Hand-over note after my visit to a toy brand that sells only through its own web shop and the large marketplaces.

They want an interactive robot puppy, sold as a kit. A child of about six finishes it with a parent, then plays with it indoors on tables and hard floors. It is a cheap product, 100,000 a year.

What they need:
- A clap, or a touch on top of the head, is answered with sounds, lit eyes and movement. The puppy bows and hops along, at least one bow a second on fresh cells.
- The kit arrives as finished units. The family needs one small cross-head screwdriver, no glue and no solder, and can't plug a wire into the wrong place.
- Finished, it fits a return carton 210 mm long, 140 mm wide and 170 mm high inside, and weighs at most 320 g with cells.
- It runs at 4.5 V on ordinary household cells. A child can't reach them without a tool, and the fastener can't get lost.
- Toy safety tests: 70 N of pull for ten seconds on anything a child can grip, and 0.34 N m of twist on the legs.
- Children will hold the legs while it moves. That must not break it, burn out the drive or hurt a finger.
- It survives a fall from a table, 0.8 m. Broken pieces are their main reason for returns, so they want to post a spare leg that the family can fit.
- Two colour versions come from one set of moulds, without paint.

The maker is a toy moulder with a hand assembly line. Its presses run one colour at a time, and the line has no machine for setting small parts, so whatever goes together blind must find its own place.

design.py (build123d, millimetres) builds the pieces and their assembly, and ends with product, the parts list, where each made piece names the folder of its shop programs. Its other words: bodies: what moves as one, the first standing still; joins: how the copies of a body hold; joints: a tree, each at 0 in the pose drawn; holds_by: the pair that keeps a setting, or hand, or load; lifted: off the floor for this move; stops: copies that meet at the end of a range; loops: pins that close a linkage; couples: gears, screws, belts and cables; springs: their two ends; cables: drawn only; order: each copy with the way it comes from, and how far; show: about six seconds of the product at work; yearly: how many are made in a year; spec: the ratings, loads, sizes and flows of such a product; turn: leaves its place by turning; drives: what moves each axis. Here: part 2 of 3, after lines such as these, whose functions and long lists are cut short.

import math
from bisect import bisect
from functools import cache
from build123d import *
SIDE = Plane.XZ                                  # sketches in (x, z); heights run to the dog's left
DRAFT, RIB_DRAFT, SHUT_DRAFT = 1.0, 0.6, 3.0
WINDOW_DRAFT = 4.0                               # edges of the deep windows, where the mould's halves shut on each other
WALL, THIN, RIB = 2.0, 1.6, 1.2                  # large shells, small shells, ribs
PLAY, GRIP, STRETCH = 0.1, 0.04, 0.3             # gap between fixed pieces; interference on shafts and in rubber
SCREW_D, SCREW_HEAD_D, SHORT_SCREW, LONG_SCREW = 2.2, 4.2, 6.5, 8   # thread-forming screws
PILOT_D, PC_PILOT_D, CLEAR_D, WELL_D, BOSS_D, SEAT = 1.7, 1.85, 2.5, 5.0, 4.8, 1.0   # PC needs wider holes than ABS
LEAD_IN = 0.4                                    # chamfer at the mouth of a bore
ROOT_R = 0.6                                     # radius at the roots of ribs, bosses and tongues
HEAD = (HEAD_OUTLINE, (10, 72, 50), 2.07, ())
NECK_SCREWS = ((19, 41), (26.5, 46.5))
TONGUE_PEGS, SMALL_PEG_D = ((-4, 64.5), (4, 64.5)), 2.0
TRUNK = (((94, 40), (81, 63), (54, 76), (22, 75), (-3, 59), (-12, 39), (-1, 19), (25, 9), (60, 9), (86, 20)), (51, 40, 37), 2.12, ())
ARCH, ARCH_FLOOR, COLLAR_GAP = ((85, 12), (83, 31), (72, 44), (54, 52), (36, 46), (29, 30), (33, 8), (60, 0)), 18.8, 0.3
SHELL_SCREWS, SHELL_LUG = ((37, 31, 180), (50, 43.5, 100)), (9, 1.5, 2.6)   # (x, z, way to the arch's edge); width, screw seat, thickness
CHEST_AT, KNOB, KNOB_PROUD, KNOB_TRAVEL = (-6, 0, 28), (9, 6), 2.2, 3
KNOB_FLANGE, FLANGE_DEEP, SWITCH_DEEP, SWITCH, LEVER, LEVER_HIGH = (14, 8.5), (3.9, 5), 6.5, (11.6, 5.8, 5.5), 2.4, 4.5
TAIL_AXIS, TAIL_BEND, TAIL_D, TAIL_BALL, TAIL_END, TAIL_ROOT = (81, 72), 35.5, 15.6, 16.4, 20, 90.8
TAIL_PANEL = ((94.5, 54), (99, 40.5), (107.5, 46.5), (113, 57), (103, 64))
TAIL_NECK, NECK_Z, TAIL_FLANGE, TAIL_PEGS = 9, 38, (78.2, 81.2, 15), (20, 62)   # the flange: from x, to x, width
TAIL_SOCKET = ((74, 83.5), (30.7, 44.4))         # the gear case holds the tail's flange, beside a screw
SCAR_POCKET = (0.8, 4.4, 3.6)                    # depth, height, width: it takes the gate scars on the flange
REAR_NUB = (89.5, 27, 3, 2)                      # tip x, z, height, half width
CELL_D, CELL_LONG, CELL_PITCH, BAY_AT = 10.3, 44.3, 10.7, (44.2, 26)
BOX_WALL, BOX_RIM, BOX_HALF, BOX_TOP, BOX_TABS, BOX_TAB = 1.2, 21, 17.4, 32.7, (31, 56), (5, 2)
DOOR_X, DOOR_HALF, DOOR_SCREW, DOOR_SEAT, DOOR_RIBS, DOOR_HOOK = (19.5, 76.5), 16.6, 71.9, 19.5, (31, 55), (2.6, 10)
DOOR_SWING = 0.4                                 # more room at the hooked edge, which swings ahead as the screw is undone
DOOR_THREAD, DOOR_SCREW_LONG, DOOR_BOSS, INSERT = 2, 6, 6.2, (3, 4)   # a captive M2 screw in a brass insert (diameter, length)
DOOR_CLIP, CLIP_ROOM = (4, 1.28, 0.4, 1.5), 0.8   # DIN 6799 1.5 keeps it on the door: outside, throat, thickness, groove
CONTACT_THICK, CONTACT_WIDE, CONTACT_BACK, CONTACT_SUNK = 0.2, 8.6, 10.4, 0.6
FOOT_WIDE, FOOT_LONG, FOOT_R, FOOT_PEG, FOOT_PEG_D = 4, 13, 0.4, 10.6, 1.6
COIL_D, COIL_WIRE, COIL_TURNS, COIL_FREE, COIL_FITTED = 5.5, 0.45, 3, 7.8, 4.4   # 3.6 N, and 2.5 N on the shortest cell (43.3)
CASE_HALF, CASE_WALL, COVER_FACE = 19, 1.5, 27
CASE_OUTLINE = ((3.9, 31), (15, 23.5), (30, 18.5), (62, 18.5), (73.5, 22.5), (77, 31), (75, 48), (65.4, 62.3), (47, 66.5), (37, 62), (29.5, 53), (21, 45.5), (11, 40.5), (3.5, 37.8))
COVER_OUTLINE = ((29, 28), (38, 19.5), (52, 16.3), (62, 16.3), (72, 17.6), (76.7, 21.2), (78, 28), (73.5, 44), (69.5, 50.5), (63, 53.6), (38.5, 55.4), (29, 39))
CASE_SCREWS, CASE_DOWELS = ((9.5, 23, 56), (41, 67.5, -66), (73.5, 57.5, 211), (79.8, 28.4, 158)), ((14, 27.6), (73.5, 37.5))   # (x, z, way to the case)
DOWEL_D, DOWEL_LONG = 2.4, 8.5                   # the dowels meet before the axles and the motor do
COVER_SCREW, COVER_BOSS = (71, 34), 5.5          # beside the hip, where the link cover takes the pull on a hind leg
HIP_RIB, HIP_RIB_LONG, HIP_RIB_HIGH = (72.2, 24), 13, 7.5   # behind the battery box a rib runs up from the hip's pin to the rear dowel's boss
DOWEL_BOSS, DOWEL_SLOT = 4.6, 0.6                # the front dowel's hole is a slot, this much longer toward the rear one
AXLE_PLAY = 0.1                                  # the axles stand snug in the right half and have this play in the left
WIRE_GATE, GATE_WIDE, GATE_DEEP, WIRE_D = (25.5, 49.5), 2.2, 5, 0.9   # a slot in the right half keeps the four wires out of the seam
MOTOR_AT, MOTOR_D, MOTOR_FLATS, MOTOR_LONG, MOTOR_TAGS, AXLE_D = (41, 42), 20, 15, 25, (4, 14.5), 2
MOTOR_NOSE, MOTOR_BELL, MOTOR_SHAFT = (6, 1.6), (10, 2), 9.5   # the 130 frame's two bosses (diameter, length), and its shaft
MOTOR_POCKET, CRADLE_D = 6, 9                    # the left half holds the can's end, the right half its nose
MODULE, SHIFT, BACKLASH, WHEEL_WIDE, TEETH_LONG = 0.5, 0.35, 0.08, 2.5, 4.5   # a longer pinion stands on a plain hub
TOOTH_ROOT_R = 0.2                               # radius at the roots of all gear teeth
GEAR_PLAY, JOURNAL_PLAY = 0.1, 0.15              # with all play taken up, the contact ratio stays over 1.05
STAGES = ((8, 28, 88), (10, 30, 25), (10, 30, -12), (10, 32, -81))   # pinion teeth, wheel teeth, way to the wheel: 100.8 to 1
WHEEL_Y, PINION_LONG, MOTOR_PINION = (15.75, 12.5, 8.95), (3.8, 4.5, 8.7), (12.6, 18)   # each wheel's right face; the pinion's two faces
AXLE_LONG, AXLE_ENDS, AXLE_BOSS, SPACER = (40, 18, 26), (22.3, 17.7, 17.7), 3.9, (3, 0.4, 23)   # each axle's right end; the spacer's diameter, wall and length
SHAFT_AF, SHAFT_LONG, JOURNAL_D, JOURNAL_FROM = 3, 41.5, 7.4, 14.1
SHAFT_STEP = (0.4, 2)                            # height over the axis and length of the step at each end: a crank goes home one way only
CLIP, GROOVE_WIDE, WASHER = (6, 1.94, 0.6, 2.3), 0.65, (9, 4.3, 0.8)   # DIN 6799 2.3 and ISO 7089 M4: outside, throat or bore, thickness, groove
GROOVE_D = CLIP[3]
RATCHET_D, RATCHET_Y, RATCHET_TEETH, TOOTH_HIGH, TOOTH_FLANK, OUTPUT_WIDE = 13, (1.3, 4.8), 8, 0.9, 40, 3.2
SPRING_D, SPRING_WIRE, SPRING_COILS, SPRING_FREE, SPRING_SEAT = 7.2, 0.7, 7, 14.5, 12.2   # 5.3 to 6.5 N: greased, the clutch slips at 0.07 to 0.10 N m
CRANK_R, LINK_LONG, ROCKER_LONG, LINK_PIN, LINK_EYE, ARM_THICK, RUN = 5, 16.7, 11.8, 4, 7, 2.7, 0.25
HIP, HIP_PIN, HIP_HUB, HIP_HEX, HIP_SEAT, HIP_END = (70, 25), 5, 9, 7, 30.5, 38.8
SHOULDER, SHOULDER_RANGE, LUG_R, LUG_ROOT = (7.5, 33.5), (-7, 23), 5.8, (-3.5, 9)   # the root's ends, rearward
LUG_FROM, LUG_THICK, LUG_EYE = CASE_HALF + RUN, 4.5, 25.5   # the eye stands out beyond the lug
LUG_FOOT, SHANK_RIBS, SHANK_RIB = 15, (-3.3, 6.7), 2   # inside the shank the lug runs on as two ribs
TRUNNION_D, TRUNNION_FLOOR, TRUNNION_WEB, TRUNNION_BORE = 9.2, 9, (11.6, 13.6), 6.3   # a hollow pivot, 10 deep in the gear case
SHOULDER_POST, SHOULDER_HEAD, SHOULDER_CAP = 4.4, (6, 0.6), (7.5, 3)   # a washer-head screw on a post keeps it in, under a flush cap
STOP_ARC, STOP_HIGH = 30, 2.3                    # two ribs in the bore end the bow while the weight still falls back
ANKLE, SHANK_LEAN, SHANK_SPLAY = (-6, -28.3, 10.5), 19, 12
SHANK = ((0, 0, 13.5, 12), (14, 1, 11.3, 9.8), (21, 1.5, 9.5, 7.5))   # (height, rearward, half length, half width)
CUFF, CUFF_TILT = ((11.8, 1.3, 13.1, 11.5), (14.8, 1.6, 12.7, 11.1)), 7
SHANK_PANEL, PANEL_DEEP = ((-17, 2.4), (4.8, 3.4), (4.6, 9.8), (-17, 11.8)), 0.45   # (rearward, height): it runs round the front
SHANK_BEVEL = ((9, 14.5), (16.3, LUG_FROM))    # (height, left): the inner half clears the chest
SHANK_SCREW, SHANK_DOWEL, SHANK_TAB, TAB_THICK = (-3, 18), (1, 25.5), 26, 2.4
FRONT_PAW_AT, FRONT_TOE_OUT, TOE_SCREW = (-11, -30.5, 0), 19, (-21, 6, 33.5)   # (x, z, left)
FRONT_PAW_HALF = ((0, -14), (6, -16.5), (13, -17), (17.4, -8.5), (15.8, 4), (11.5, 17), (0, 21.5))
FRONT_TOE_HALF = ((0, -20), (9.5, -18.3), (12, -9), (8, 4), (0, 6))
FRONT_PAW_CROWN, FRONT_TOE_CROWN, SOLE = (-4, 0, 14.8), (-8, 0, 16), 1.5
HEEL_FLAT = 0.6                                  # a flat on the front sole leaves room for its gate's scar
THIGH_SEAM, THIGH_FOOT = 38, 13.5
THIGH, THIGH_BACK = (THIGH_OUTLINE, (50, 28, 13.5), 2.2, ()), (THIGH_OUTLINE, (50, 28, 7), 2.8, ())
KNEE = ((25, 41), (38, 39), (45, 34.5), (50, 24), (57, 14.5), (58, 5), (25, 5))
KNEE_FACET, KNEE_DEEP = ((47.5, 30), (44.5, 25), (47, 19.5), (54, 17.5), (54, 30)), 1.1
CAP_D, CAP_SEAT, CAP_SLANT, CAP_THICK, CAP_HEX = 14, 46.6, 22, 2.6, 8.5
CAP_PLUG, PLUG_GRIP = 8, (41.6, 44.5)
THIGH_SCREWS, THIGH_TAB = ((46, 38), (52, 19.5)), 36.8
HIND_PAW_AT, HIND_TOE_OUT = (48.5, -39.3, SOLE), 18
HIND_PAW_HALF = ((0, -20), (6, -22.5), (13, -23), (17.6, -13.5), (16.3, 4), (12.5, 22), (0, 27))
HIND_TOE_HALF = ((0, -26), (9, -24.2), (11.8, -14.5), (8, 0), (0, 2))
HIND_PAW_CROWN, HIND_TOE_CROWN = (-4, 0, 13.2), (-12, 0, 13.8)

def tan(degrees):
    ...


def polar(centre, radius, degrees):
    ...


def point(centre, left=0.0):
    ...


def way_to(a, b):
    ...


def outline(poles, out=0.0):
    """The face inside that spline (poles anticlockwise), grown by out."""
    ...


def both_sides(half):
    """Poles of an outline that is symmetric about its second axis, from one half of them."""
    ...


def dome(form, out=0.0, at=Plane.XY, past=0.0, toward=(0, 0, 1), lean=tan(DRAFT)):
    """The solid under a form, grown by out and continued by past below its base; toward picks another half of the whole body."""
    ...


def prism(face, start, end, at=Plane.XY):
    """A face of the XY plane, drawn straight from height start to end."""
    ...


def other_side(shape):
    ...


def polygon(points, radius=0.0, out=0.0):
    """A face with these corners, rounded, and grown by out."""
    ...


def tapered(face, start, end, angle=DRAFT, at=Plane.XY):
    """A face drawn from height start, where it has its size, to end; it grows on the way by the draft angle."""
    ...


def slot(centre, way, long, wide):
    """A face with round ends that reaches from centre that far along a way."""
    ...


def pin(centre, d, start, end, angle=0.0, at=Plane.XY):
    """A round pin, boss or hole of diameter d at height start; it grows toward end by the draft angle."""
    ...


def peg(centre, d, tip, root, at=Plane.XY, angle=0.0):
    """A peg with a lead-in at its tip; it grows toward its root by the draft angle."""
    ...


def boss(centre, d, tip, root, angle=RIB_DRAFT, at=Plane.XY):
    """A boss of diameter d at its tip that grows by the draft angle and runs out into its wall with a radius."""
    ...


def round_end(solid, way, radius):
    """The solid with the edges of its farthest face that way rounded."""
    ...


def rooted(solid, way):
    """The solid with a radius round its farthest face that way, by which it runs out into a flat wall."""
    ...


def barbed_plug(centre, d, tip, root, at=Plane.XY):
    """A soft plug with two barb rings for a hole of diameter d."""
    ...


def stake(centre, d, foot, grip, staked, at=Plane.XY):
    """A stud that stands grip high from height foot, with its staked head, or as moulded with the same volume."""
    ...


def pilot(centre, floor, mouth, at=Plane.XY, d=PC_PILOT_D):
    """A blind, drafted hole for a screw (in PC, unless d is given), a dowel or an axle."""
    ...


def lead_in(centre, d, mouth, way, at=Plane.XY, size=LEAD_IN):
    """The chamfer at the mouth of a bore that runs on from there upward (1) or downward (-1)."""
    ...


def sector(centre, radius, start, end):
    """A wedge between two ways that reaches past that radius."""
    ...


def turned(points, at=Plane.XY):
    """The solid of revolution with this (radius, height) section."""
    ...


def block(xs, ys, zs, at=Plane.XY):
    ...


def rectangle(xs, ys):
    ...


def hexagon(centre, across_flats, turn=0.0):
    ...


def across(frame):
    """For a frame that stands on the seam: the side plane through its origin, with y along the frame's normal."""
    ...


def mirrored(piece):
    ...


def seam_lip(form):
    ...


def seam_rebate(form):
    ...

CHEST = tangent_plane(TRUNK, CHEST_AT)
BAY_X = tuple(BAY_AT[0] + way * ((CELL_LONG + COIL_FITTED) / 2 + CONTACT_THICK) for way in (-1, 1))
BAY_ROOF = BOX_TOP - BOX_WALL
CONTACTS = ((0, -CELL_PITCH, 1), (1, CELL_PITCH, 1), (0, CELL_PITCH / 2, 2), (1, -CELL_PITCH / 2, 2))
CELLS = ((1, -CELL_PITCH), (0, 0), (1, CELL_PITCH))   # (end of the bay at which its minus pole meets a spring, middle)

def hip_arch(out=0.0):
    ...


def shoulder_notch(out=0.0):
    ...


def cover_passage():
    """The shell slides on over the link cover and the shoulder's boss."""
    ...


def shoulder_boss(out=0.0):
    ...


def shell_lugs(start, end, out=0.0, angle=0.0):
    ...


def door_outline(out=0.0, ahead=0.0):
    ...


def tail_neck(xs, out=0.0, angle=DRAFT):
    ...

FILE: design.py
def tail_flange(out=0.0):
    (x0, x1, wide), half = TAIL_FLANGE, TAIL_NECK / 2 - 0.4 + out
    return tapered(rectangle((x0 - out, x1 + out), (NECK_Z - half, NECK_Z + half)), wide / 2 + out, -1, RIB_DRAFT, SIDE)


def rear_nub(out=0.0):
    tip, z, high, half = REAR_NUB
    return tapered(polygon(((CASE_SCREWS[-1][0] + 1.5, z - high / 2), (tip, z - high / 2), (tip, z + high / 2), (CASE_SCREWS[-1][0] + 1.5, z + high / 2)), 0.8, out), half + out, -2, DRAFT, SIDE)


def trunk_openings(out=0.0):
    """Notches in the seam for the head, the chest knob, the tail, the case's nub and the battery door."""
    with BuildSketch(mode=Mode.PRIVATE) as knob:
        SlotOverall(KNOB[0] + KNOB_TRAVEL + 2 * (RUN + out), KNOB[1] + 2 * (RUN + out))
    return [dome(HEAD, COLLAR_GAP + out, SIDE, 2), prism(knob.sketch, -4, 1, CHEST), tail_neck((TAIL_SOCKET[0][1], 93), RUN + out, SHUT_DRAFT), rear_nub(RUN + out), prism(door_outline(RUN + out, DOOR_SWING), 5, 24)]


@cache
def trunk_half():
    """What the two trunk shells share, on the left."""
    with BuildPart() as shell:
        add(dome(TRUNK, 0, SIDE))
        with BuildPart(mode=Mode.SUBTRACT):   # the room inside
            add(dome(TRUNK, -WALL, SIDE, 1))
            add([lug & hip_arch(WALL + 0.2) for lug in shell_lugs(COVER_FACE, 40, 0, DRAFT)], mode=Mode.SUBTRACT)
        add(hip_arch() - shell_lugs(10, COVER_FACE + SHELL_LUG[2], PLAY), mode=Mode.SUBTRACT)
        add([shoulder_notch(), *cover_passage()], mode=Mode.SUBTRACT)
        add([pin(at, d, start, 30, 0, SIDE) for at in SHELL_SCREWS for d, start in ((CLEAR_D, COVER_FACE - 1), (WELL_D, COVER_FACE + SHELL_LUG[1]))], mode=Mode.SUBTRACT)
    return shell.part


def make_left_trunk_shell():
    with BuildPart() as shell:
        add(trunk_half())
        add(seam_lip(TRUNK))
        add(trunk_openings(), mode=Mode.SUBTRACT)
    return shell.part


def make_right_trunk_shell():
    with BuildPart() as shell:
        add(trunk_half())
        add(seam_rebate(TRUNK), mode=Mode.SUBTRACT)
        add(trunk_openings(), mode=Mode.SUBTRACT)
        mirror(about=Plane.XZ, mode=Mode.REPLACE)
    return shell.part


def make_chest_knob():
    with BuildPart() as knob:
        with BuildSketch(Plane.XY.offset(-FLANGE_DEEP[1])):
            RectangleRounded(*KNOB_FLANGE, 1.5)
        extrude(amount=FLANGE_DEEP[1] - FLANGE_DEEP[0])
        with BuildSketch(Plane.XY.offset(-FLANGE_DEEP[0])):
            SlotOverall(*KNOB)
        extrude(amount=FLANGE_DEEP[0] + KNOB_PROUD, taper=DRAFT)
        fillet(knob.faces().sort_by(Axis.Z)[-1].edges(), KNOB_PROUD)
        half = (LEVER - GRIP) / 2   # it is pressed on the switch's lever, down to a shoulder
        socket = rectangle((-half, half), (-half, half))
        add([prism(socket, -FLANGE_DEEP[1], LEVER_HIGH - SWITCH_DEEP), tapered(socket, LEAD_IN - FLANGE_DEEP[1], -FLANGE_DEEP[1], 45), pin((0, 0), LEVER - 0.6, -FLANGE_DEEP[1], 0.4)], mode=Mode.SUBTRACT)
    return knob.part


def on_tail(degrees):
    return polar(TAIL_AXIS, TAIL_BEND, -degrees)


def tail_body(out=0.0):
    """The left half of the curved tail with its ball, grown by out."""
    start = Plane((on_tail(TAIL_END)[0], 0, on_tail(TAIL_END)[1]), (0, 1, 0), Vector(0, 0, 1).rotate(Axis.Y, TAIL_END))
    bend = Solid.revolve(start * Face(Wire.make_circle(TAIL_D / 2 + out)), 85 - TAIL_END, Axis((TAIL_AXIS[0], 0, TAIL_AXIS[1]), (0, 1, 0)))
    ball = start * Solid.make_sphere(TAIL_BALL / 2 + out).rotate(Axis.Z, 180)
    return (bend + ball) & tapered(rectangle((TAIL_ROOT - out, 130), (20, 80)), 0, 12, -DRAFT, SIDE)


@cache
def tail_half():
    x0, x1, _ = TAIL_FLANGE
    with BuildPart() as tail:
        add(tail_body())
        add(tapered(polygon(TAIL_PANEL, 1.2), -1, 10, 2 * DRAFT, SIDE) - tail_body(-PANEL_DEEP), mode=Mode.SUBTRACT)
        add(tail_neck((x0 + 0.5, TAIL_ROOT + 1)))
        add(tail_flange())
        with BuildPart(mode=Mode.SUBTRACT):   # the room inside
            add(tail_body(-THIN - 0.2))
            add(tail_neck((x1, TAIL_ROOT + 3), -WALL))
            add([pin(on_tail(at), 4.2, 0, 9, DRAFT, SIDE) for at in TAIL_PEGS], mode=Mode.SUBTRACT)
        split(bisect_by=SIDE)
    return tail.part


def make_left_tail_half():
    with BuildPart() as tail:
        add(tail_half())
        add([peg(on_tail(at), SMALL_PEG_D, -3.5, 0, SIDE) for at in TAIL_PEGS])
    return tail.part


def make_right_tail_half():
    with BuildPart() as tail:
        add(tail_half())
        add([pin(on_tail(at), SMALL_PEG_D + PLAY, -1, 5, 0, SIDE) for at in TAIL_PEGS], mode=Mode.SUBTRACT)
        mirror(about=Plane.XZ, mode=Mode.REPLACE)
    return tail.part


def belly(out):
    """The underside of the whole trunk, grown by out."""
    return dome(TRUNK, out, SIDE, 0, (0, -1, 0), 0)


def make_battery_door():
    (x0, _), (reach, wide), screw = DOOR_X, DOOR_HOOK, (DOOR_SCREW, 0)
    with BuildPart() as door:
        add(prism(door_outline(), 5, 24) & belly(0))
        with BuildPart(mode=Mode.SUBTRACT):
            add(belly(-WALL))
            add([tapered(rectangle((x - RIB / 2, x + RIB / 2), (2 - DOOR_HALF, DOOR_HALF - 2)), BAY_AT[1] - CELL_D / 2 - RUN, 8, RIB_DRAFT) for x in DOOR_RIBS], mode=Mode.SUBTRACT)
            add(pin(screw, WELL_D + 2.4, DOOR_SEAT, 8, RIB_DRAFT), mode=Mode.SUBTRACT)
        hook = block((x0 - reach, x0 + 3.5), (-wide / 2, wide / 2), (10, 22)) & belly(-WALL / 2)
        add(hook - belly(-WALL - THIN) - (block((0, x0 + 1), (-wide, wide), (6, 23)) - prism(door_outline(), 5, 24) - belly(-WALL - RUN)))
        add(pin(screw, WELL_D, DOOR_SEAT - THIN, 8, RIB_DRAFT), mode=Mode.SUBTRACT)
        add(pin(screw, CLEAR_D, 10, 25), mode=Mode.SUBTRACT)
    return door.part


def contact_place(end, y):
    """A contact's frame: x across the bay, y down the end wall from the box's top, z toward the cell."""
    return Plane((BAY_X[end], y, BOX_TOP), (0, (-1, 1)[end], 0), ((1, -1)[end], 0, 0))


def contact_wide(cells):
    return CONTACT_WIDE + (cells - 1) * CELL_PITCH


def box_tabs(out=0.0):
    return [block((x - BOX_TAB[0] / 2 - out, x + BOX_TAB[0] / 2 + out), (-CASE_HALF + 0.2 - 9 * out, 0.2 - BOX_HALF), (BOX_RIM - out, BOX_RIM + BOX_TAB[1] + out)) for x in BOX_TABS]


def make_battery_box(staked=True):
    (x0, x1), inner, screw, seat = BAY_X, BOX_HALF - BOX_WALL, (DOOR_SCREW, 0), DOOR_SEAT + CLIP_ROOM
    with BuildPart() as box:
        add(tapered(rectangle((x0 - BOX_WALL, x1 + BOX_WALL), (-BOX_HALF, BOX_HALF)), BOX_RIM, BOX_TOP, -RIB_DRAFT))
        fillet(box.faces().sort_by(Axis.Z)[-1].edges().sort_by(SortBy.LENGTH)[-2:], 1.5 * BOX_WALL)
        fillet([edge for edge in box.edges() if not x0 < edge.center().X < x1 and edge.center().Z > BOX_RIM + 1], BOX_WALL / 2)
        add(box_tabs() + [other_side(tab) for tab in box_tabs()])
        add(pin(screw, DOOR_BOSS, BOX_RIM, seat + INSERT[1] + CASE_WALL, -RIB_DRAFT) + pin(screw, DOOR_BOSS, DOOR_SEAT, BOX_RIM))
        add([pin(screw, d, DOOR_SEAT, top) for d, top in ((DOOR_CLIP[0] + 2 * RUN, seat), (INSERT[0], seat + INSERT[1]), (CLEAR_D, BOX_TOP))], mode=Mode.SUBTRACT)
        bay = tapered(rectangle((x0 + CONTACT_SUNK, x1 - CONTACT_SUNK), (-inner, inner)), BOX_RIM, BAY_ROOF, -RIB_DRAFT)
        add(bay.fillet(BOX_WALL / 2, [edge for edge in bay.edges() if edge.center().Z > BOX_RIM + 1]), mode=Mode.SUBTRACT)
        add([rooted(tapered(rectangle((x0 + 6, x1 - 6), (y - 0.45, y + 0.45)), BAY_AT[1] + 2, BAY_ROOF, DRAFT), (0, 0, 1)) for y in (-CELL_PITCH / 2, CELL_PITCH / 2)])
        for end, y, cells in CONTACTS:
            half, place = contact_wide(cells) / 2 + PLAY, contact_place(end, y)
            add(tapered(rectangle((-half, half), (0, BOX_WALL)), 0, BOX_RIM - BOX_TOP, RIB_DRAFT, place.location * SIDE.location), mode=Mode.SUBTRACT)
            add(stake(tuple(place.from_local_coords((0, 0, FOOT_PEG))), FOOT_PEG_D, BOX_TOP, CONTACT_THICK, staked))
        for end, y in CELLS:   # windows that pass the springs at their free length
            add(block((-COIL_D / 2 - RUN, COIL_D / 2 + RUN), (-1, BOX_WALL + 0.5), (1, CONTACT_THICK + COIL_FREE + 2 * RUN), contact_place(end, y)), mode=Mode.SUBTRACT)
    return box.part


def contact(cells):
    """A plate with a bent foot, which is staked to the box and takes the wire."""
    t = CONTACT_THICK
    with BuildPart() as plate:
        with BuildSketch(), Locations((0, CONTACT_BACK)):
            Rectangle(contact_wide(cells), CONTACT_BACK - BOX_WALL, align=(Align.CENTER, Align.MAX))
            Rectangle(FOOT_WIDE, CONTACT_BACK - FOOT_R, align=(Align.CENTER, Align.MAX))
        extrude(amount=t)
        with BuildSketch(Plane.YZ):
            with BuildLine():
                bends = [CenterArc((FOOT_R, t + FOOT_R), r, -90, -90) for r in (FOOT_R + t, FOOT_R)]
                Polyline(bends[0] @ 1, (-t, FOOT_LONG), (0, FOOT_LONG), bends[1] @ 1)
                Line(bends[0] @ 0, bends[1] @ 0)
            make_face()
        extrude(amount=FOOT_WIDE / 2, both=True)
        add(pin((0, FOOT_PEG), FOOT_PEG_D + PLAY, -1, 1, 0, SIDE), mode=Mode.SUBTRACT)
    return plate.part


def coil(d, wire, long):
    """A coil spring is drawn as the room that it fills"""
    with BuildPart() as spring:
        with BuildSketch():
            Circle(d / 2)
            Circle(d / 2 - wire, mode=Mode.SUBTRACT)
        extrude(amount=long)
    return spring.part


def make_battery_spring():
    return coil(COIL_D, COIL_WIRE, COIL_FITTED)


def make_end_contact():
    return contact(1)


def make_bridge_contact():
    return contact(2)


# ================================================================ drive
AXLES = [MOTOR_AT]   # motor, three gear axles, crankshaft
for _pinion, _wheel, _way in STAGES:
    AXLES.append(polar(AXLES[-1], MODULE * (_pinion + _wheel) / 2, _way))
CRANK_AT = AXLES[-1]


def rocker_way(reach):
    """Which way a rocker points when its pin is that far from the crankshaft."""
    span = math.dist(HIP, CRANK_AT)
    return way_to(HIP, CRANK_AT) + math.degrees(math.acos((span ** 2 + ROCKER_LONG ** 2 - reach ** 2) / (2 * span * ROCKER_LONG)))


ROCKER_WAY = rocker_way(LINK_LONG - CRANK_R)
HIP_SWING = rocker_way(LINK_LONG + CRANK_R) - ROCKER_WAY
ROCKER_PIN = polar(HIP, ROCKER_LONG, ROCKER_WAY)
CRANK_WAY = way_to(ROCKER_PIN, CRANK_AT)
CRANK_PIN = polar(CRANK_AT, CRANK_R, CRANK_WAY)
TURNS = [CRANK_WAY]   # how each shaft stands so that the teeth mesh
for _pinion, _wheel, _way in reversed(STAGES):
    TURNS.insert(0, _way + ((_way + 180 - TURNS[0]) * _wheel - 180) / _pinion)
ARM_FROM = CASE_HALF + RUN
LINK_FROM = ARM_FROM + ARM_THICK + RUN
CASE_INSIDE = CASE_HALF - CASE_WALL
MOTOR_FRONT = MOTOR_LONG - CASE_INSIDE
SPRING_FITTED = SPRING_SEAT - OUTPUT_WIDE + RATCHET_Y[0]
GROOVES = (-RATCHET_Y[1] - CLIP[2], SPRING_SEAT + WASHER[2] + CLIP[2] - GROOVE_WIDE)   # two clips close the spring's thrust within the shaft
SHOULDER_SEAT = TRUNNION_WEB[1] + RUN
SPACER_FROM = WHEEL_WIDE + PINION_LONG[0] + RUN - WHEEL_Y[0]


def on_axis(centre, left, turn=0.0):
    """A frame on a cross axis, that far to the left, with z to the left and x turned from the rear upward."""
    return SIDE.location * Location((*centre[:2], left), (0, 0, turn))


def on_right_axis(centre, right, turn=0.0):
    return on_axis(centre, -right, turn) * Rot(180, 0, 0)


def motor_section(out=0.0):
    r, flat = MOTOR_D / 2 + out, MOTOR_FLATS / 2 + out
    return (Face(Wire.make_circle(r)) & rectangle((-r - 1, r + 1), (-flat, flat))).face().moved(Location(MOTOR_AT))


def motor_room(floor):
    """The room for the can, from the face that it bears on to the seam."""
    return tapered(motor_section(PLAY / 2), floor, 0, RIB_DRAFT, SIDE)


def stop_sectors(start, end, lefts):
    """Two wedges about the shoulder, ahead and behind, widened by these angles."""
    return [prism(sector(SHOULDER, TRUNNION_D, way - STOP_ARC / 2 + start, way + STOP_ARC / 2 + end) - Face(Wire.make_circle(1)).moved(Location(SHOULDER)), *lefts, SIDE) for way in (0, 180)]


def shoulder_bore():
    """The trunnion's bore, round the screw's post and the two stop ribs."""
    bore = pin(SHOULDER, TRUNNION_D + RUN, TRUNNION_FLOOR, CASE_HALF, RIB_DRAFT, SIDE) + lead_in(SHOULDER, TRUNNION_D + 2 * RUN, CASE_HALF, -1, SIDE)
    return bore - peg(SHOULDER, SHOULDER_POST, SHOULDER_SEAT, TRUNNION_FLOOR, SIDE, DRAFT) - stop_sectors(0, 0, (TRUNNION_FLOOR, TRUNNION_FLOOR + STOP_HIGH))


def wire_gate(out=0.0):
    return tapered(slot(polar(WIRE_GATE, 2, 131), -49, 6, GATE_WIDE + 2 * out), GATE_DEEP + out, -1, WINDOW_DRAFT, SIDE)


def case_room(out=0.0):
    """The inside of a case half with the opening for the battery box, the switch's pocket and the tail's socket."""
    nose, (long, wide, deep), front, rear = across(CHEST), SWITCH, BAY_X[0] - BOX_WALL - RUN, DOOR_SCREW + DOOR_BOSS / 2 + BOX_WALL / 2 + RUN
    (sunk, high, across_seam), flange = SCAR_POCKET, TAIL_FLANGE[0]
    return [round_end(tapered(polygon(CASE_OUTLINE, 2 + CASE_WALL, out - CASE_WALL), CASE_INSIDE + out, -1, DRAFT, SIDE), SIDE.z_dir, CASE_WALL / 2 + out),
            tapered(polygon(((front, 10), (rear + 3, 10), (rear + 3, 23.5), (rear, 25), (rear, 28), (front, 28)), 0, out), CASE_INSIDE + out, -1, WINDOW_DRAFT, SIDE),
            tapered(rectangle((-wide / 2 - out, wide / 2 + out), (-SWITCH_DEEP - deep - out, out - SWITCH_DEEP)), long / 2 + PLAY + out, -1, RIB_DRAFT, nose),
            tapered(rectangle((-1.8 - out, 1.8 + out), (-SWITCH_DEEP - deep - 6, -SWITCH_DEEP - 1)), long / 2 - 1.4 + out, -1, DRAFT, nose),
            tapered(rectangle((-LEVER / 2 - RUN - out, LEVER / 2 + RUN + out), (-SWITCH_DEEP - 1, -4)), (LEVER + KNOB_TRAVEL) / 2 + RUN + out, -1, SHUT_DRAFT, nose),
            tail_neck((flange + 0.4, TAIL_ROOT), PLAY + out, SHUT_DRAFT), tail_flange(PLAY + out),
            tapered(rectangle((flange - sunk - out, flange + 1), (NECK_Z - high / 2 - out, NECK_Z + high / 2 + out)), across_seam / 2 + out, -1, DRAFT, SIDE)]

@cache
def case_half():
    """What the two halves of the gear case share, on the left."""
    (long, wide, deep), ((x0, x1), (z0, z1)) = SWITCH, TAIL_SOCKET
    with BuildPart() as case:
        add(round_end(tapered(polygon(CASE_OUTLINE, 2), CASE_HALF, 0, DRAFT, SIDE), SIDE.z_dir, CASE_WALL))
        add(tapered(rectangle((-wide / 2 - CASE_WALL, wide / 2 + CASE_WALL), (-SWITCH_DEEP - deep - 4.5, -FLANGE_DEEP[1] - RUN)), long / 2 + CASE_WALL, 0, RIB_DRAFT, across(CHEST)))
        add([prism(slot(at, at[2], 5, BOSS_D + 0.4), 0, WALL, SIDE) for at in CASE_SCREWS])
        add(rear_nub() & block((0, 100), (-9, 0), (0, 50)))
        add([shoulder_boss(), tapered(polygon(((x0, z0), (x1, z0), (x1, z1), (x0, z1)), 1), TAIL_FLANGE[2] / 2 + PLAY + THIN, 0, DRAFT, SIDE)])
        for room in case_room():
            add(room, mode=Mode.SUBTRACT)
        add([pin(at, DOWEL_BOSS, 0, CASE_INSIDE, RIB_DRAFT, SIDE) for at in CASE_DOWELS])
        add(rooted(tapered(slot(HIP_RIB, 90, HIP_RIB_LONG, RIB), CASE_INSIDE - HIP_RIB_HIGH, CASE_INSIDE, RIB_DRAFT, SIDE), SIDE.z_dir))
        add([pin(at, BOSS_D - 0.4, CASE_HALF - SHORT_SCREW + 0.5, CASE_INSIDE, RIB_DRAFT, SIDE) for at in NECK_SCREWS])
        add([pilot(at, CASE_HALF - SHORT_SCREW + 1.4, CASE_HALF + 1, SIDE) for at in NECK_SCREWS], mode=Mode.SUBTRACT)
        add([boss(at, BOSS_D, COVER_FACE - CASE_WALL, CASE_HALF, DRAFT, SIDE) for at in SHELL_SCREWS])
        add(boss(COVER_SCREW, COVER_BOSS, COVER_FACE - CASE_WALL, CASE_HALF, DRAFT, SIDE))
        add([pilot(at, CASE_HALF, COVER_FACE, SIDE) for at in (*SHELL_SCREWS, COVER_SCREW)], mode=Mode.SUBTRACT)
        add(boss(CRANK_AT, JOURNAL_D + 2.8, CASE_INSIDE - 2.5, CASE_INSIDE, 0, SIDE))
        add([pin(CRANK_AT, JOURNAL_D + JOURNAL_PLAY, 10, CASE_HALF + 1, 0, SIDE), lead_in(CRANK_AT, JOURNAL_D + JOURNAL_PLAY, CASE_HALF, -1, SIDE)], mode=Mode.SUBTRACT)
        add(peg(HIP, HIP_PIN - 0.15, COVER_FACE + 0.5, CASE_HALF, SIDE, RIB_DRAFT))
        add(pin(HIP, 2.2, COVER_FACE - 1, CASE_INSIDE - 0.5, RIB_DRAFT, SIDE), mode=Mode.SUBTRACT)
        add(pin(SHOULDER, TRUNNION_D + RUN + 2 * THIN, TRUNNION_FLOOR - CASE_WALL, CASE_INSIDE, DRAFT, SIDE))
        add([shoulder_bore(), pilot(SHOULDER, SHOULDER_SEAT - SHORT_SCREW - 0.6, CASE_HALF, SIDE)], mode=Mode.SUBTRACT)
        add(box_tabs(PLAY), mode=Mode.SUBTRACT)
    return case.part


def make_left_gear_case():
    reach = (SPACER_FROM + SPACER[2], WHEEL_WIDE + PINION_LONG[1] + RUN - WHEEL_Y[1], WHEEL_WIDE + PINION_LONG[2] + RUN - WHEEL_Y[2])
    mouth = CASE_INSIDE - MOTOR_POCKET
    with BuildPart() as case:
        add(case_half())
        front = CASE_SCREWS[0]   # cheeks brace the lug that takes the pull on a front leg
        cheeks = rectangle((-1, 5), (-WELL_D / 2 - RIB, WELL_D / 2 + RIB)).moved(Location((*front[:2], 0), (0, 0, front[2])))
        add(tapered(cheeks, SHORT_SCREW, 0, DRAFT, SIDE) - pin(front, WELL_D, WALL, SHORT_SCREW, DRAFT, SIDE) - case_room())
        add([pin(at, CLEAR_D, -1, WALL + 1, 0, SIDE) for at in CASE_SCREWS], mode=Mode.SUBTRACT)
        add([peg(at, DOWEL_D - PLAY, -DOWEL_LONG, 0, SIDE, RIB_DRAFT) for at in CASE_DOWELS])
        add(rooted(tapered(motor_section(RIB), mouth, CASE_INSIDE, RIB_DRAFT, SIDE), SIDE.z_dir) - block((MOTOR_AT[0] - 5.3, MOTOR_AT[0] + 5.3), (-20, 0), (MOTOR_AT[1], 60)))
        add(tapered(motor_section(), mouth + 1, mouth, 30, SIDE), mode=Mode.SUBTRACT)
        add([boss(at, AXLE_BOSS, tip, CASE_INSIDE, RIB_DRAFT, SIDE) for at, tip in zip(AXLES[1:], reach)])
        add(motor_room(CASE_INSIDE), mode=Mode.SUBTRACT)
        add([pin(MOTOR_AT, MOTOR_BELL[0] + PLAY, 10, CASE_HALF + 1, 0, SIDE), lead_in(MOTOR_AT, MOTOR_BELL[0] + PLAY, CASE_INSIDE, 1, SIDE)], mode=Mode.SUBTRACT)
        add([pin(at, AXLE_D + AXLE_PLAY, long - end + PLAY, -10, RIB_DRAFT, SIDE) for at, long, end in zip(AXLES[1:], AXLE_LONG, AXLE_ENDS)], mode=Mode.SUBTRACT)
        add([lead_in(at, AXLE_D, tip, 1, SIDE) for at, tip in zip(AXLES[1:], reach)], mode=Mode.SUBTRACT)
    return case.part


def motor_cradle():
    """A ribbed collar for the motor's nose; it is open only where the first wheel meets the pinion."""
    (x, z), face, r = MOTOR_AT, MOTOR_FRONT + PLAY, CRADLE_D / 2 - 1
    with BuildPart(mode=Mode.PRIVATE) as cradle:
        add(pin(MOTOR_AT, CRADLE_D, face, CASE_INSIDE, RIB_DRAFT, SIDE))
        for way in (0, 180, 270):
            add(tapered(rectangle((r, MOTOR_FLATS / 2 - 1), (-RIB / 2, RIB / 2)).moved(Location((x, z, 0), (0, 0, way))), face, CASE_INSIDE, RIB_DRAFT, SIDE))
        add(pin(AXLES[1], MODULE * (STAGES[0][1] + 3), CASE_INSIDE + 1, MOTOR_FRONT, RIB_DRAFT, SIDE), mode=Mode.SUBTRACT)
    return cradle.part


def dowel_slot(wide):
    """An oval about the front dowel that points at the rear one."""
    with BuildSketch(mode=Mode.PRIVATE) as oval, Locations(CASE_DOWELS[0]):
        SlotCenterToCenter(DOWEL_SLOT, wide, way_to(*CASE_DOWELS))
    return oval.face()


def make_right_gear_case():
    nose, nose_end = MOTOR_NOSE[0] + PLAY / 2, MOTOR_FRONT + MOTOR_NOSE[1] + PLAY
    with BuildPart() as case:
        add(case_half())
        add([tapered(slot(at, at[2], 5, BOSS_D), WALL, SHORT_SCREW - 0.5, -DRAFT, SIDE) - case_room()[:2] for at in CASE_SCREWS])
        add([pilot(at, SHORT_SCREW - 1.4, -1, SIDE) for at in CASE_SCREWS], mode=Mode.SUBTRACT)
        add(tapered(dowel_slot(DOWEL_BOSS + PLAY), 0, CASE_INSIDE, RIB_DRAFT, SIDE))
        add([tapered(dowel_slot(DOWEL_D), DOWEL_LONG + 0.5, -1, RIB_DRAFT, SIDE), tapered(dowel_slot(DOWEL_D), LEAD_IN + PLAY, 0, 45, SIDE)], mode=Mode.SUBTRACT)
        add([pilot(CASE_DOWELS[1], DOWEL_LONG + 0.5, -1, SIDE, DOWEL_D + PLAY / 2), lead_in(CASE_DOWELS[1], DOWEL_D + 2 * PLAY, 0, 1, SIDE)], mode=Mode.SUBTRACT)
        add(wire_gate(), mode=Mode.SUBTRACT)
        add(motor_cradle())
        add([pin(MOTOR_AT, nose, MOTOR_FRONT, nose_end, 0, SIDE), pin(MOTOR_AT, nose, nose_end, CASE_HALF + 1, -DRAFT, SIDE), lead_in(MOTOR_AT, nose, MOTOR_FRONT, 1, SIDE)], mode=Mode.SUBTRACT)
        add([boss(at, AXLE_BOSS, y + RUN, CASE_INSIDE, RIB_DRAFT, SIDE) for at, y in zip(AXLES[1:], WHEEL_Y)])
        add(boss(AXLES[1], AXLE_BOSS + 0.4, AXLE_ENDS[0] + RIB, CASE_HALF, DRAFT, SIDE))
        add([cut for at, end, y in zip(AXLES[1:], AXLE_ENDS, WHEEL_Y) for cut in (pilot(at, end, 0, SIDE, AXLE_D + PLAY / 2), lead_in(at, AXLE_D, y + RUN, 1, SIDE))], mode=Mode.SUBTRACT)
        mirror(about=Plane.XZ, mode=Mode.REPLACE)
    return case.part


@cache
def make_left_link_cover():
    inside = COVER_FACE - CASE_WALL
    with BuildPart() as cover:
        add(tapered(polygon(COVER_OUTLINE, 3), CASE_HALF, COVER_FACE, -DRAFT, SIDE))
        fillet(cover.faces().sort_by(Axis.Y)[0].edges(), 1.8)
        add(round_end(tapered(polygon(COVER_OUTLINE, 3, -RIB), CASE_HALF, inside, -DRAFT, SIDE), SIDE.z_dir, CASE_WALL / 2), mode=Mode.SUBTRACT)
        pilot_at, pilot_d = SHELL_SCREWS[0], BOSS_D + 2 * PLAY   # a ring that locates it on a boss of the case
        add(boss(pilot_at, pilot_d + 2 * RIB, inside - 2, inside, 0, SIDE) - pin(pilot_at, pilot_d, inside - 2, inside, 0, SIDE) - lead_in(pilot_at, pilot_d, inside - 2, 1, SIDE))
        add([pin(at, d, CASE_HALF, COVER_FACE + 1, 0, SIDE) for at, d in ((HIP, HIP_HUB + PLAY), *((at, CLEAR_D) for at in (*SHELL_SCREWS, COVER_SCREW)))], mode=Mode.SUBTRACT)
    return cover.part


def make_right_link_cover():
    return mirrored(make_left_link_cover())


def gear_face(teeth, shift):
    """Involute teeth of 20 degrees with rounded roots, the first on the x axis; the backlash comes off the wheels."""
    angle, pitch = math.radians(20), MODULE * teeth / 2
    base, root, tip = pitch * math.cos(angle), pitch - MODULE * (1.3 - shift), pitch + MODULE * (shift + (0.9 if shift > 0 else 1.1))

    def half(r):
        roll = math.acos(min(base / r, 1))
        return math.degrees((math.pi / 2 + 2 * shift * math.tan(angle) - BACKLASH / MODULE * (shift < 0)) / teeth + math.tan(angle) - angle - math.tan(roll) + roll)
    edges = []
    for way in (360 * k / teeth for k in range(teeth)):
        rise, fall = ([polar((0, 0), r, way + side * half(r)) for r in (base, (base + tip) / 2, tip)] for side in (-1, 1))
        foot, heel, on = (polar((0, 0), root, way + turn) for turn in (-half(base), half(base), 360 / teeth - half(base)))
        edges += [Edge.make_line(foot, rise[0]), Edge.make_three_point_arc(*rise), Edge.make_line(rise[2], fall[2]),
                  Edge.make_three_point_arc(*fall[::-1]), Edge.make_line(fall[0], heel), Edge.make_line(heel, on)]
    face = Face(Wire(edges))
    return face.fillet_2d(TOOTH_ROOT_R, [corner for corner in face.vertices() if math.hypot(corner.X, corner.Y) < (root + base) / 2])


def make_motor_pinion():
    with BuildPart() as pinion:
        extrude(gear_face(STAGES[0][0], SHIFT), MOTOR_PINION[1] - MOTOR_PINION[0], dir=(0, 0, 1))
        top, floor = MOTOR_PINION[1] - MOTOR_PINION[0], MOTOR_PINION[1] - MOTOR_FRONT - MOTOR_SHAFT   # the shaft bottoms in a blind bore
        add([pin((0, 0), AXLE_D - GRIP, floor, top), lead_in((0, 0), AXLE_D - GRIP, top, -1, size=0.2)], mode=Mode.SUBTRACT)
    return pinion.part


def compound_gear(k):
    with BuildPart() as gear:
        extrude(gear_face(STAGES[k][1], -SHIFT), WHEEL_WIDE, dir=(0, 0, 1))
        extrude(gear_face(STAGES[k + 1][0], SHIFT), WHEEL_WIDE + PINION_LONG[k], dir=(0, 0, 1))
        if PINION_LONG[k] > TEETH_LONG:
            add(pin((0, 0), MODULE * (STAGES[k + 1][0] + 3), WHEEL_WIDE + PINION_LONG[k] - TEETH_LONG, WHEEL_WIDE, DRAFT))
        Hole((AXLE_D + GEAR_PLAY) / 2)
        add(lead_in((0, 0), AXLE_D + GEAR_PLAY, 0, 1, size=0.3), mode=Mode.SUBTRACT)
    return gear.part


def make_first_gear():
    return compound_gear(0)


def make_second_gear():
    return compound_gear(1)


def make_third_gear():
    return compound_gear(2)


def ratchet_teeth(play=0.0):
    """Radial ridges that stand below z = 0."""
    foot, top = 1.2 + play, 1.2 + play - TOOTH_HIGH * tan(TOOTH_FLANK)
    section = polygon(((-foot, 0), (-top, -TOOTH_HIGH - play), (top, -TOOTH_HIGH - play), (foot, 0)))
    return [prism(section, RATCHET_D / 2 - 2.5 - 5 * play, RATCHET_D / 2 - 0.2 + 25 * play, Plane.YZ).rotate(Axis.Z, 360 * k / RATCHET_TEETH) for k in range(RATCHET_TEETH)]


def make_output_gear():
    with BuildPart() as gear:
        extrude(gear_face(STAGES[3][1], -SHIFT), OUTPUT_WIDE, dir=(0, 0, 1))
        add(pin((0, 0), SPRING_D - 2 * SPRING_WIRE - RUN, OUTPUT_WIDE, OUTPUT_WIDE + 2.5))
        add(ratchet_teeth())
        Hole(SHAFT_AF / math.sqrt(3) + GEAR_PLAY / 2)
    return gear.part


def make_clutch_ratchet():
    with BuildPart() as ratchet:
        add(pin((0, 0), RATCHET_D, -TOOTH_HIGH - CASE_WALL, 0))
        add(pin((0, 0), JOURNAL_D, RATCHET_Y[0] - RATCHET_Y[1], -TOOTH_HIGH - CASE_WALL))
        add(ratchet_teeth(0.03), mode=Mode.SUBTRACT)
        add(prism(hexagon((0, 0), SHAFT_AF - GRIP), -9, 1), mode=Mode.SUBTRACT)
    return ratchet.part


def make_clutch_spring():
    return coil(SPRING_D, SPRING_WIRE, SPRING_FITTED)


def make_gear_spacer():
    d, wall, long = SPACER
    with BuildPart() as spacer:
        Cylinder(d / 2, long, align=(Align.CENTER, Align.CENTER, Align.MIN))
        Hole(d / 2 - wall)
    return spacer.part


def make_crankshaft():
    end, r = SHAFT_LONG / 2, GROOVE_D / 2
    with BuildPart() as shaft:
        extrude(hexagon((0, 0), SHAFT_AF), end, both=True)
        add(turned(((0, -end), (r, -end), (r + 1, 1 - end), (r + 1, end - 1), (r, end), (0, end))), mode=Mode.INTERSECT)
        add([turned(((r, z), (SHAFT_AF, z), (SHAFT_AF, z + GROOVE_WIDE), (r, z + GROOVE_WIDE))) for z in GROOVES], mode=Mode.SUBTRACT)
        add([block((SHAFT_STEP[0], SHAFT_AF), (-SHAFT_AF, SHAFT_AF), zs) for zs in ((-end, SHAFT_STEP[1] - end), (end - SHAFT_STEP[1], end))], mode=Mode.SUBTRACT)
    return shaft.part


def arm(hub_d, long):
    """A lever with a hub at its origin and the link's pin at its end."""
    with BuildPart(mode=Mode.PRIVATE) as lever:
        with BuildSketch():
            Circle(hub_d / 2)
            with Locations((long / 2, 0)):
                SlotCenterToCenter(long, LINK_EYE)
        extrude(amount=ARM_THICK)
        add(pin((long, 0), LINK_PIN + 1.6, ARM_THICK, ARM_THICK + RUN - PLAY))
        add(peg((long, 0), LINK_PIN, 2 * ARM_THICK + RUN + 0.3, ARM_THICK))
        add(pin((long, 0), 1.4, ARM_THICK - 1, 9), mode=Mode.SUBTRACT)
    return lever.part


def make_crank():
    """The shaft bottoms in a blind hexagon, whose floor has the shaft's step."""
    tip, floor, (high, long) = JOURNAL_FROM - ARM_FROM, SHAFT_LONG / 2 - ARM_FROM, SHAFT_STEP
    with BuildPart() as crank:
        add(arm(JOURNAL_D + 2, CRANK_R))
        add(peg((0, 0), JOURNAL_D, tip, 0))
        step = block((high + PLAY, SHAFT_AF), (-SHAFT_AF, SHAFT_AF), (floor - long + PLAY, floor))
        add([prism(hexagon((0, 0), SHAFT_AF - GRIP), tip, floor) - step, lead_in((0, 0), SHAFT_AF, tip, 1, size=2 * LEAD_IN)], mode=Mode.SUBTRACT)
    return crank.part


def make_link():
    with BuildPart() as link:
        with BuildSketch():
            with Locations((LINK_LONG / 2, 0)):
                Rectangle(LINK_LONG, LINK_PIN + 0.5)
            with Locations((0, 0), (LINK_LONG, 0)):
                Circle(LINK_EYE / 2)
                Circle((LINK_PIN + RUN) / 2, mode=Mode.SUBTRACT)
        extrude(amount=ARM_THICK)
    return link.part


def make_hip_rocker():
    seat, end = HIP_SEAT - ARM_FROM, HIP_END - ARM_FROM
    with BuildPart() as rocker:
        add(arm(HIP_HUB + 2, ROCKER_LONG))
        add(pin((0, 0), HIP_HUB + 1.4, ARM_THICK, COVER_FACE - CASE_WALL - RUN - ARM_FROM, -DRAFT))
        add(pin((0, 0), HIP_HUB, 0, seat, -RIB_DRAFT))
        add(tapered(hexagon((0, 0), HIP_HEX), seat, end, -RIB_DRAFT))
        add(pin((0, 0), HIP_PIN + RUN, 0, seat - CASE_WALL, -RIB_DRAFT), mode=Mode.SUBTRACT)
        add(pin((0, 0), PILOT_D, end - LONG_SCREW + 0.6, end), mode=Mode.SUBTRACT)
    return rocker.part


# ================================================================ legs
LAND = Plane(ANKLE, Vector(1, 0, 0).rotate(Axis.Y, SHANK_LEAN), Vector(0, 0, 1).rotate(Axis.Y, SHANK_LEAN))
SHANK_SEAM = Plane(ANKLE, LAND.x_dir, LAND.z_dir * tan(SHANK_SPLAY) - LAND.y_dir)   # its normal points outward
SHANK_SIDE = Plane((ANKLE[0], 0, ANKLE[2]), LAND.x_dir, SIDE.z_dir)                 # sketches in (rearward, height)
FRONT_FOOT, HIND_FOOT = (Plane(at, Vector(1, 0, 0).rotate(Axis.Z, out), (0, 0, 1)) for at, out in ((FRONT_PAW_AT, FRONT_TOE_OUT), (HIND_PAW_AT, HIND_TOE_OUT)))
CAP = Plane((HIP[0], -CAP_SEAT, HIP[1]), (0, 0, 1), Vector(0, -1, 0).rotate(Axis.Z, CAP_SLANT))


def paw_form(half, crown):
    return tuple((y, -x) for x, y in both_sides(half)), crown, 2.8, ()


FRONT_PAW = (paw_form(FRONT_PAW_HALF, FRONT_PAW_CROWN), paw_form(FRONT_TOE_HALF, FRONT_TOE_CROWN))
HIND_PAW = (paw_form(HIND_PAW_HALF, HIND_PAW_CROWN), paw_form(HIND_TOE_HALF, HIND_TOE_CROWN))


def shank_loft(rows, half, out=0.0, tilt=0.0, ends=(0, 0)):
    """Ellipses stacked up the leaning shank, with their end faces drafted for the outer (1) or inner (-1) half; ends moves these along it."""
    middle = [0] * (len(rows) - 2)
    rings = [Location((x, (h + s) * tan(SHANK_SPLAY), h + s), (0, tilt, 0)) * Rot(draft * half * DRAFT, 0, 0) * Wire.make_ellipse(a + out, b + out)
             for (h, x, a, b), s, draft in zip(rows, (ends[0], *middle, ends[1]), (-1, *middle, 1))]
    return LAND * Solid.make_loft(rings, ruled=True)


def shank_bevel(out=0.0):
    (low, near), (high, far) = SHANK_BEVEL
    edge = [(-ANKLE[1] - left - out, h) for h, left in ((low, near), (high, far), (40, far))]
    return prism(polygon((*edge, (40, 40), (40, low))), -30, 30, Plane(ANKLE, LAND.y_dir, LAND.x_dir))


def paw_tab(centre, left, foot, out=0.0):
    """The tongue by which a paw is screwed into its leg."""
    x, z = centre
    face = polygon(((x - 4.5, foot), (x + 4.5, foot), (x + 3.6, z + 3.4), (x - 3.6, z + 3.4)), 0, out)
    section = polygon(((-left + 0.15, foot), (-left - TAB_THICK - 0.15, foot), (-left - TAB_THICK, z + 4), (-left, z + 4)), 0, out)
    return prism(face, 10, 50, SIDE) & prism(section, -50, 100, Plane.YZ)


def shank_half(half):
    """The outer (1) or inner (-1) half of the left front shank, hollow."""
    with BuildPart(mode=Mode.PRIVATE) as leg:
        add(shank_loft(SHANK, half))
        add(tapered(polygon(SHANK_PANEL, 0.8), SHANK_TAB - 3 * half, SHANK_TAB + 18 * half, 2 * DRAFT, SHANK_SIDE) - shank_loft(SHANK, half, -PANEL_DEEP), mode=Mode.SUBTRACT)
        add(shank_loft(CUFF, half, 0, CUFF_TILT))
        add(shank_bevel(), mode=Mode.SUBTRACT)
        add(shank_loft(SHANK, half, -THIN, 0, (-0.5, -THIN)) - shank_bevel(THIN), mode=Mode.SUBTRACT)   # the room inside
        split(bisect_by=SHANK_SEAM, keep=Keep.TOP if half == 1 else Keep.BOTTOM)
    return leg.part


def dowel_seam():
    """How far to the left the shank's dowel crosses the seam."""
    return -SHANK_SEAM.intersect(Axis((SHANK_DOWEL[0], 0, SHANK_DOWEL[1]), (0, 1, 0))).Y


@cache
def make_left_outer_shank():
    with BuildPart() as half:
        add(shank_half(1))
        add([pin(at, d, start, 45, RIB_DRAFT, SIDE) & shank_loft(SHANK, 1, -THIN / 2) for at, d, start in ((SHANK_SCREW, BOSS_D, SHANK_TAB + TAB_THICK + PLAY), (SHANK_DOWEL, 4.2, dowel_seam()))])
        add(pin(SHANK_SCREW, PILOT_D, SHANK_TAB, SHANK_TAB + TAB_THICK + 5.2, 0, SIDE), mode=Mode.SUBTRACT)
        add(pin(SHANK_DOWEL, SMALL_PEG_D + PLAY, dowel_seam() - 1, dowel_seam() + 4, 0, SIDE), mode=Mode.SUBTRACT)
    return half.part


def shoulder_lug():
    """The lug with its wide eye, and the plate and ribs by which it goes on inside the shank."""
    pivot, top, face = SHANK_SIDE.to_local_coords(Vector(point(SHOULDER))), SHANK[-1][0], LUG_FROM + LUG_THICK
    inside = shank_loft(SHANK, -1, -THIN / 2, 0, (0, -THIN / 2)) - shank_bevel(THIN / 2)
    with BuildPart(mode=Mode.PRIVATE) as lug:
        web = ((LUG_ROOT[0], top - THIN / 2), (LUG_ROOT[1], top - THIN / 2), *(polar(tuple(pivot), LUG_R - 0.3, way) for way in (-20, 150)))
        add([pin(SHOULDER, 2 * LUG_R, face, LUG_FROM, -RIB_DRAFT, SIDE), tapered(polygon(web), face, LUG_FROM, -RIB_DRAFT, SHANK_SIDE)])
        add(pin(SHOULDER, 2 * LUG_R, face, LUG_EYE, -4 * DRAFT, SIDE) - block((-30, 30), (-30, 30), (0, top + 2 * PLAY), LAND))
        add(tapered(rectangle(SHANK_RIBS, (LUG_FOOT, top)), face, 10, RIB_DRAFT, SHANK_SIDE) & inside)
        for u in SHANK_RIBS:
            add(tapered(rectangle((u - SHANK_RIB / 2, u + SHANK_RIB / 2), (1, top - THIN - 3 * PLAY)), SHANK_TAB - 3 * PLAY, 10, RIB_DRAFT, SHANK_SIDE) & inside)
    return lug.part


@cache
def make_left_inner_shank():
    seat = SHANK_TAB - PLAY
    with BuildPart() as half:
        add(shank_half(-1))
        add(shoulder_lug())
        add([(pin(at, d, start, 10, RIB_DRAFT, SIDE) & shank_loft(SHANK, -1, -THIN / 2)) - shank_bevel(THIN / 2) for at, d, start in ((SHANK_SCREW, WELL_D + 2.4, seat), (SHANK_DOWEL, 4.2, dowel_seam()))])
        add(peg(SHANK_DOWEL, SMALL_PEG_D, dowel_seam() + 3, dowel_seam(), SIDE))
        add(pin(SHANK_SCREW, WELL_D, seat - SEAT, 10, RIB_DRAFT, SIDE), mode=Mode.SUBTRACT)
        add(pin(SHANK_SCREW, CLEAR_D, 10, 30, 0, SIDE), mode=Mode.SUBTRACT)
        add(peg(SHOULDER, TRUNNION_D, TRUNNION_FLOOR + RUN, LUG_FROM, SIDE, RIB_DRAFT))
        add(stop_sectors(*SHOULDER_RANGE, (TRUNNION_FLOOR, TRUNNION_WEB[0])), mode=Mode.SUBTRACT)
        add([pin(SHOULDER, SHOULDER_POST + RUN + PLAY, TRUNNION_WEB[1], TRUNNION_FLOOR, DRAFT, SIDE), pin(SHOULDER, TRUNNION_BORE, TRUNNION_WEB[1], LUG_EYE - SHOULDER_CAP[1], RIB_DRAFT, SIDE),
             pin(SHOULDER, SHOULDER_CAP[0], LUG_EYE - SHOULDER_CAP[1], LUG_EYE, RIB_DRAFT, SIDE)], mode=Mode.SUBTRACT)
    return half.part


def make_shoulder_cap():
    d, long = SHOULDER_CAP
    with BuildPart() as cap:
        add(barbed_plug((0, 0), d, -long, 0))
        add(pin((0, 0), d - 2 * THIN, -THIN, -long, DRAFT), mode=Mode.SUBTRACT)
    return cap.part


def make_right_outer_shank():
    return mirrored(make_left_outer_shank())


def make_right_inner_shank():
    return mirrored(make_left_inner_shank())


def paw_body(forms, foot, land, out=0.0):
    """Three toes, cut off at the land on which the leg stands."""
    wide, middle = (dome(form, out, foot, 0.5 * bool(out)) for form in forms)
    return wide + middle - block((-99, 99), (-99, 99), (out, 40), land)


def paw_print(forms, out=0.0):
    return (outline(forms[0][0], out) + outline(forms[1][0], out)).face()


def toe_well(d, start, angle=0.0):
    return pin(TOE_SCREW, d, start, 10, angle, SIDE)


@cache
def make_left_front_paw():
    x, z, left = TOE_SCREW
    wall, r = left - 2.2 - PLAY, WELL_D / 2 + RIB
    with BuildPart() as paw:
        add(paw_body(FRONT_PAW, FRONT_FOOT, LAND))
        with BuildPart(mode=Mode.SUBTRACT):   # the room inside
            add(paw_body(FRONT_PAW, FRONT_FOOT, LAND, -THIN))
            add(tapered(rectangle((x - r, x + r), (-wall, -10)), z - r, 20, DRAFT) - (block((-50, 50), (-50, 0), (-1, z)) - toe_well(2 * r - 0.1, left)), mode=Mode.SUBTRACT)
        add(paw_tab(SHANK_SCREW, SHANK_TAB, 7) - block((-60, 60), (-60, 60), (-20, -THIN / 2), LAND))
        add(pin(SHANK_SCREW, CLEAR_D, 20, 35, 0, SIDE), mode=Mode.SUBTRACT)
        add([toe_well(WELL_D, wall - THIN, RIB_DRAFT), toe_well(CLEAR_D, left)], mode=Mode.SUBTRACT)
    return paw.part


@cache
def make_left_front_sole():
    x, z, left = TOE_SCREW
    with BuildPart() as sole:
        add(prism(paw_print(FRONT_PAW, -THIN - 2 * PLAY), 0, SOLE, FRONT_FOOT))
        split(bisect_by=Plane.YZ.offset(sole.part.bounding_box().max.X - HEEL_FLAT), keep=Keep.BOTTOM)
        add(tapered(rectangle((x - 2.1, x + 2.1), (-left - 2.2, 2.2 - left)), z + 2.4, SOLE, RIB_DRAFT))
        add(pin(TOE_SCREW, PILOT_D, left - 3, left + 3, 0, SIDE), mode=Mode.SUBTRACT)
    return sole.part


def make_right_front_paw():
    return mirrored(make_left_front_paw())


def make_right_front_sole():
    return mirrored(make_left_front_sole())


def thigh_body(outer, out=0.0):
    """The outer or the inner side of the left thigh, flat where it stands on the paw."""
    side = 1 if outer else -1
    body = dome(THIGH if outer else THIGH_BACK, out, SIDE.offset(side * THIGH_SEAM), 0.5 * bool(out))
    foot = tapered(rectangle((0, 100), (-20, THIGH_FOOT - out)), side * THIGH_SEAM - 1, side * THIGH_SEAM + 15, RIB_DRAFT, SIDE)
    return body - foot if outer else other_side(body - foot)


def hind_tab(out=0.0):
    return paw_tab(THIGH_SCREWS[1], THIGH_TAB, THIGH_FOOT - 1, out)


def thigh_notch(out=0.0):
    """The room for the paw's tongue, with a chamfer that clears the radius at its root."""
    tab = hind_tab(PLAY + out)
    mouth = tab.intersect(Face(Plane.XY.offset(THIGH_FOOT + ROOT_R))).face()
    return tab + tapered(mouth, 0, -2 * ROOT_R, 45)


def cap_round(d, height, end=60, angle=0.0):
    """A round prism about the hip that starts at a height over the cap's slanted seat."""
    return pin(HIP, d, THIGH_SEAM, end, angle, SIDE) & block((-20, 20), (-20, 20), (height, 30), CAP)


@cache
def make_left_outer_thigh():
    floor = HIP_END + PLAY
    with BuildPart() as half:
        add(thigh_body(True))
        knee = tapered(polygon(KNEE, 2.5), THIGH_SEAM - 1, 55, 2 * DRAFT, SIDE)
        facet = tapered(polygon(KNEE_FACET, 1), THIGH_SEAM - 1, 55, -2 * DRAFT, SIDE) & dome(THIGH, -KNEE_DEEP / 2, SIDE.offset(THIGH_SEAM))
        add(knee - dome(THIGH, -KNEE_DEEP, SIDE.offset(THIGH_SEAM), 2) - facet, mode=Mode.SUBTRACT)
        with BuildPart(mode=Mode.SUBTRACT):   # the room inside
            add(thigh_body(True, -WALL - 0.2))
            add(cap_round(CAP_D + 2.6, -THIN, 60, RIB_DRAFT), mode=Mode.SUBTRACT)
            add(pin(HIP, CAP_PLUG + 2 * THIN, floor, 55, RIB_DRAFT, SIDE), mode=Mode.SUBTRACT)
            add([pin(at, BOSS_D - 0.4, start, 55, RIB_DRAFT, SIDE) for at, start in zip(THIGH_SCREWS, (THIGH_SEAM, THIGH_TAB + TAB_THICK + PLAY))], mode=Mode.SUBTRACT)
        add([cap_round(CAP_D + PLAY / 2, 0, 60, RIB_DRAFT), pin(HIP, CAP_PLUG + 2 * RUN, PLUG_GRIP[1], 55, DRAFT, SIDE)], mode=Mode.SUBTRACT)
        add([pin(HIP, CAP_PLUG, PLUG_GRIP[0], 55, 0, SIDE), pin(HIP, WELL_D, floor + THIN, 55, DRAFT, SIDE), pin(HIP, CLEAR_D, THIGH_SEAM, 55, 0, SIDE)], mode=Mode.SUBTRACT)
        add([pilot(at, THIGH_SEAM + LONG_SCREW - 0.6, 30, SIDE, PILOT_D) for at in THIGH_SCREWS], mode=Mode.SUBTRACT)
        add(thigh_notch(), mode=Mode.SUBTRACT)
    return half.part


@cache
def make_left_inner_thigh():
    seats = (THIGH_SEAM, THIGH_TAB - PLAY)
    with BuildPart() as half:
        add(thigh_body(False))
        knee = tapered(polygon(KNEE, 2.5), -THIGH_SEAM - 1, -25, 2 * DRAFT, SIDE)
        add(other_side(knee - dome(THIGH_BACK, -KNEE_DEEP, SIDE.offset(-THIGH_SEAM), 2)), mode=Mode.SUBTRACT)
        with BuildPart(mode=Mode.SUBTRACT):
            add(thigh_body(False, -WALL - 0.2))
            add([pin(THIGH_SCREWS[0], WELL_D + 2.4, seats[0], 25, RIB_DRAFT, SIDE), tapered(slot(THIGH_SCREWS[1], -90, 9, WELL_D + 2.4), seats[1], 25, RIB_DRAFT, SIDE)], mode=Mode.SUBTRACT)
        add(pin(HIP, HIP_HEX + 4.4, THIGH_SEAM, HIP_SEAT, RIB_DRAFT, SIDE))
        add(tapered(hexagon(HIP, HIP_HEX + PLAY, ROCKER_WAY), HIP_SEAT, THIGH_SEAM + 1, -RIB_DRAFT, SIDE), mode=Mode.SUBTRACT)
        add([pin(at, WELL_D, seat - SEAT, 25, RIB_DRAFT, SIDE) for at, seat in zip(THIGH_SCREWS, seats)], mode=Mode.SUBTRACT)
        add([pin(at, CLEAR_D, 25, 40, 0, SIDE) for at in THIGH_SCREWS], mode=Mode.SUBTRACT)
        add(thigh_notch(), mode=Mode.SUBTRACT)
    return half.part


def make_right_outer_thigh():
    return mirrored(make_left_outer_thigh())


def make_right_inner_thigh():
    return mirrored(make_left_inner_thigh())
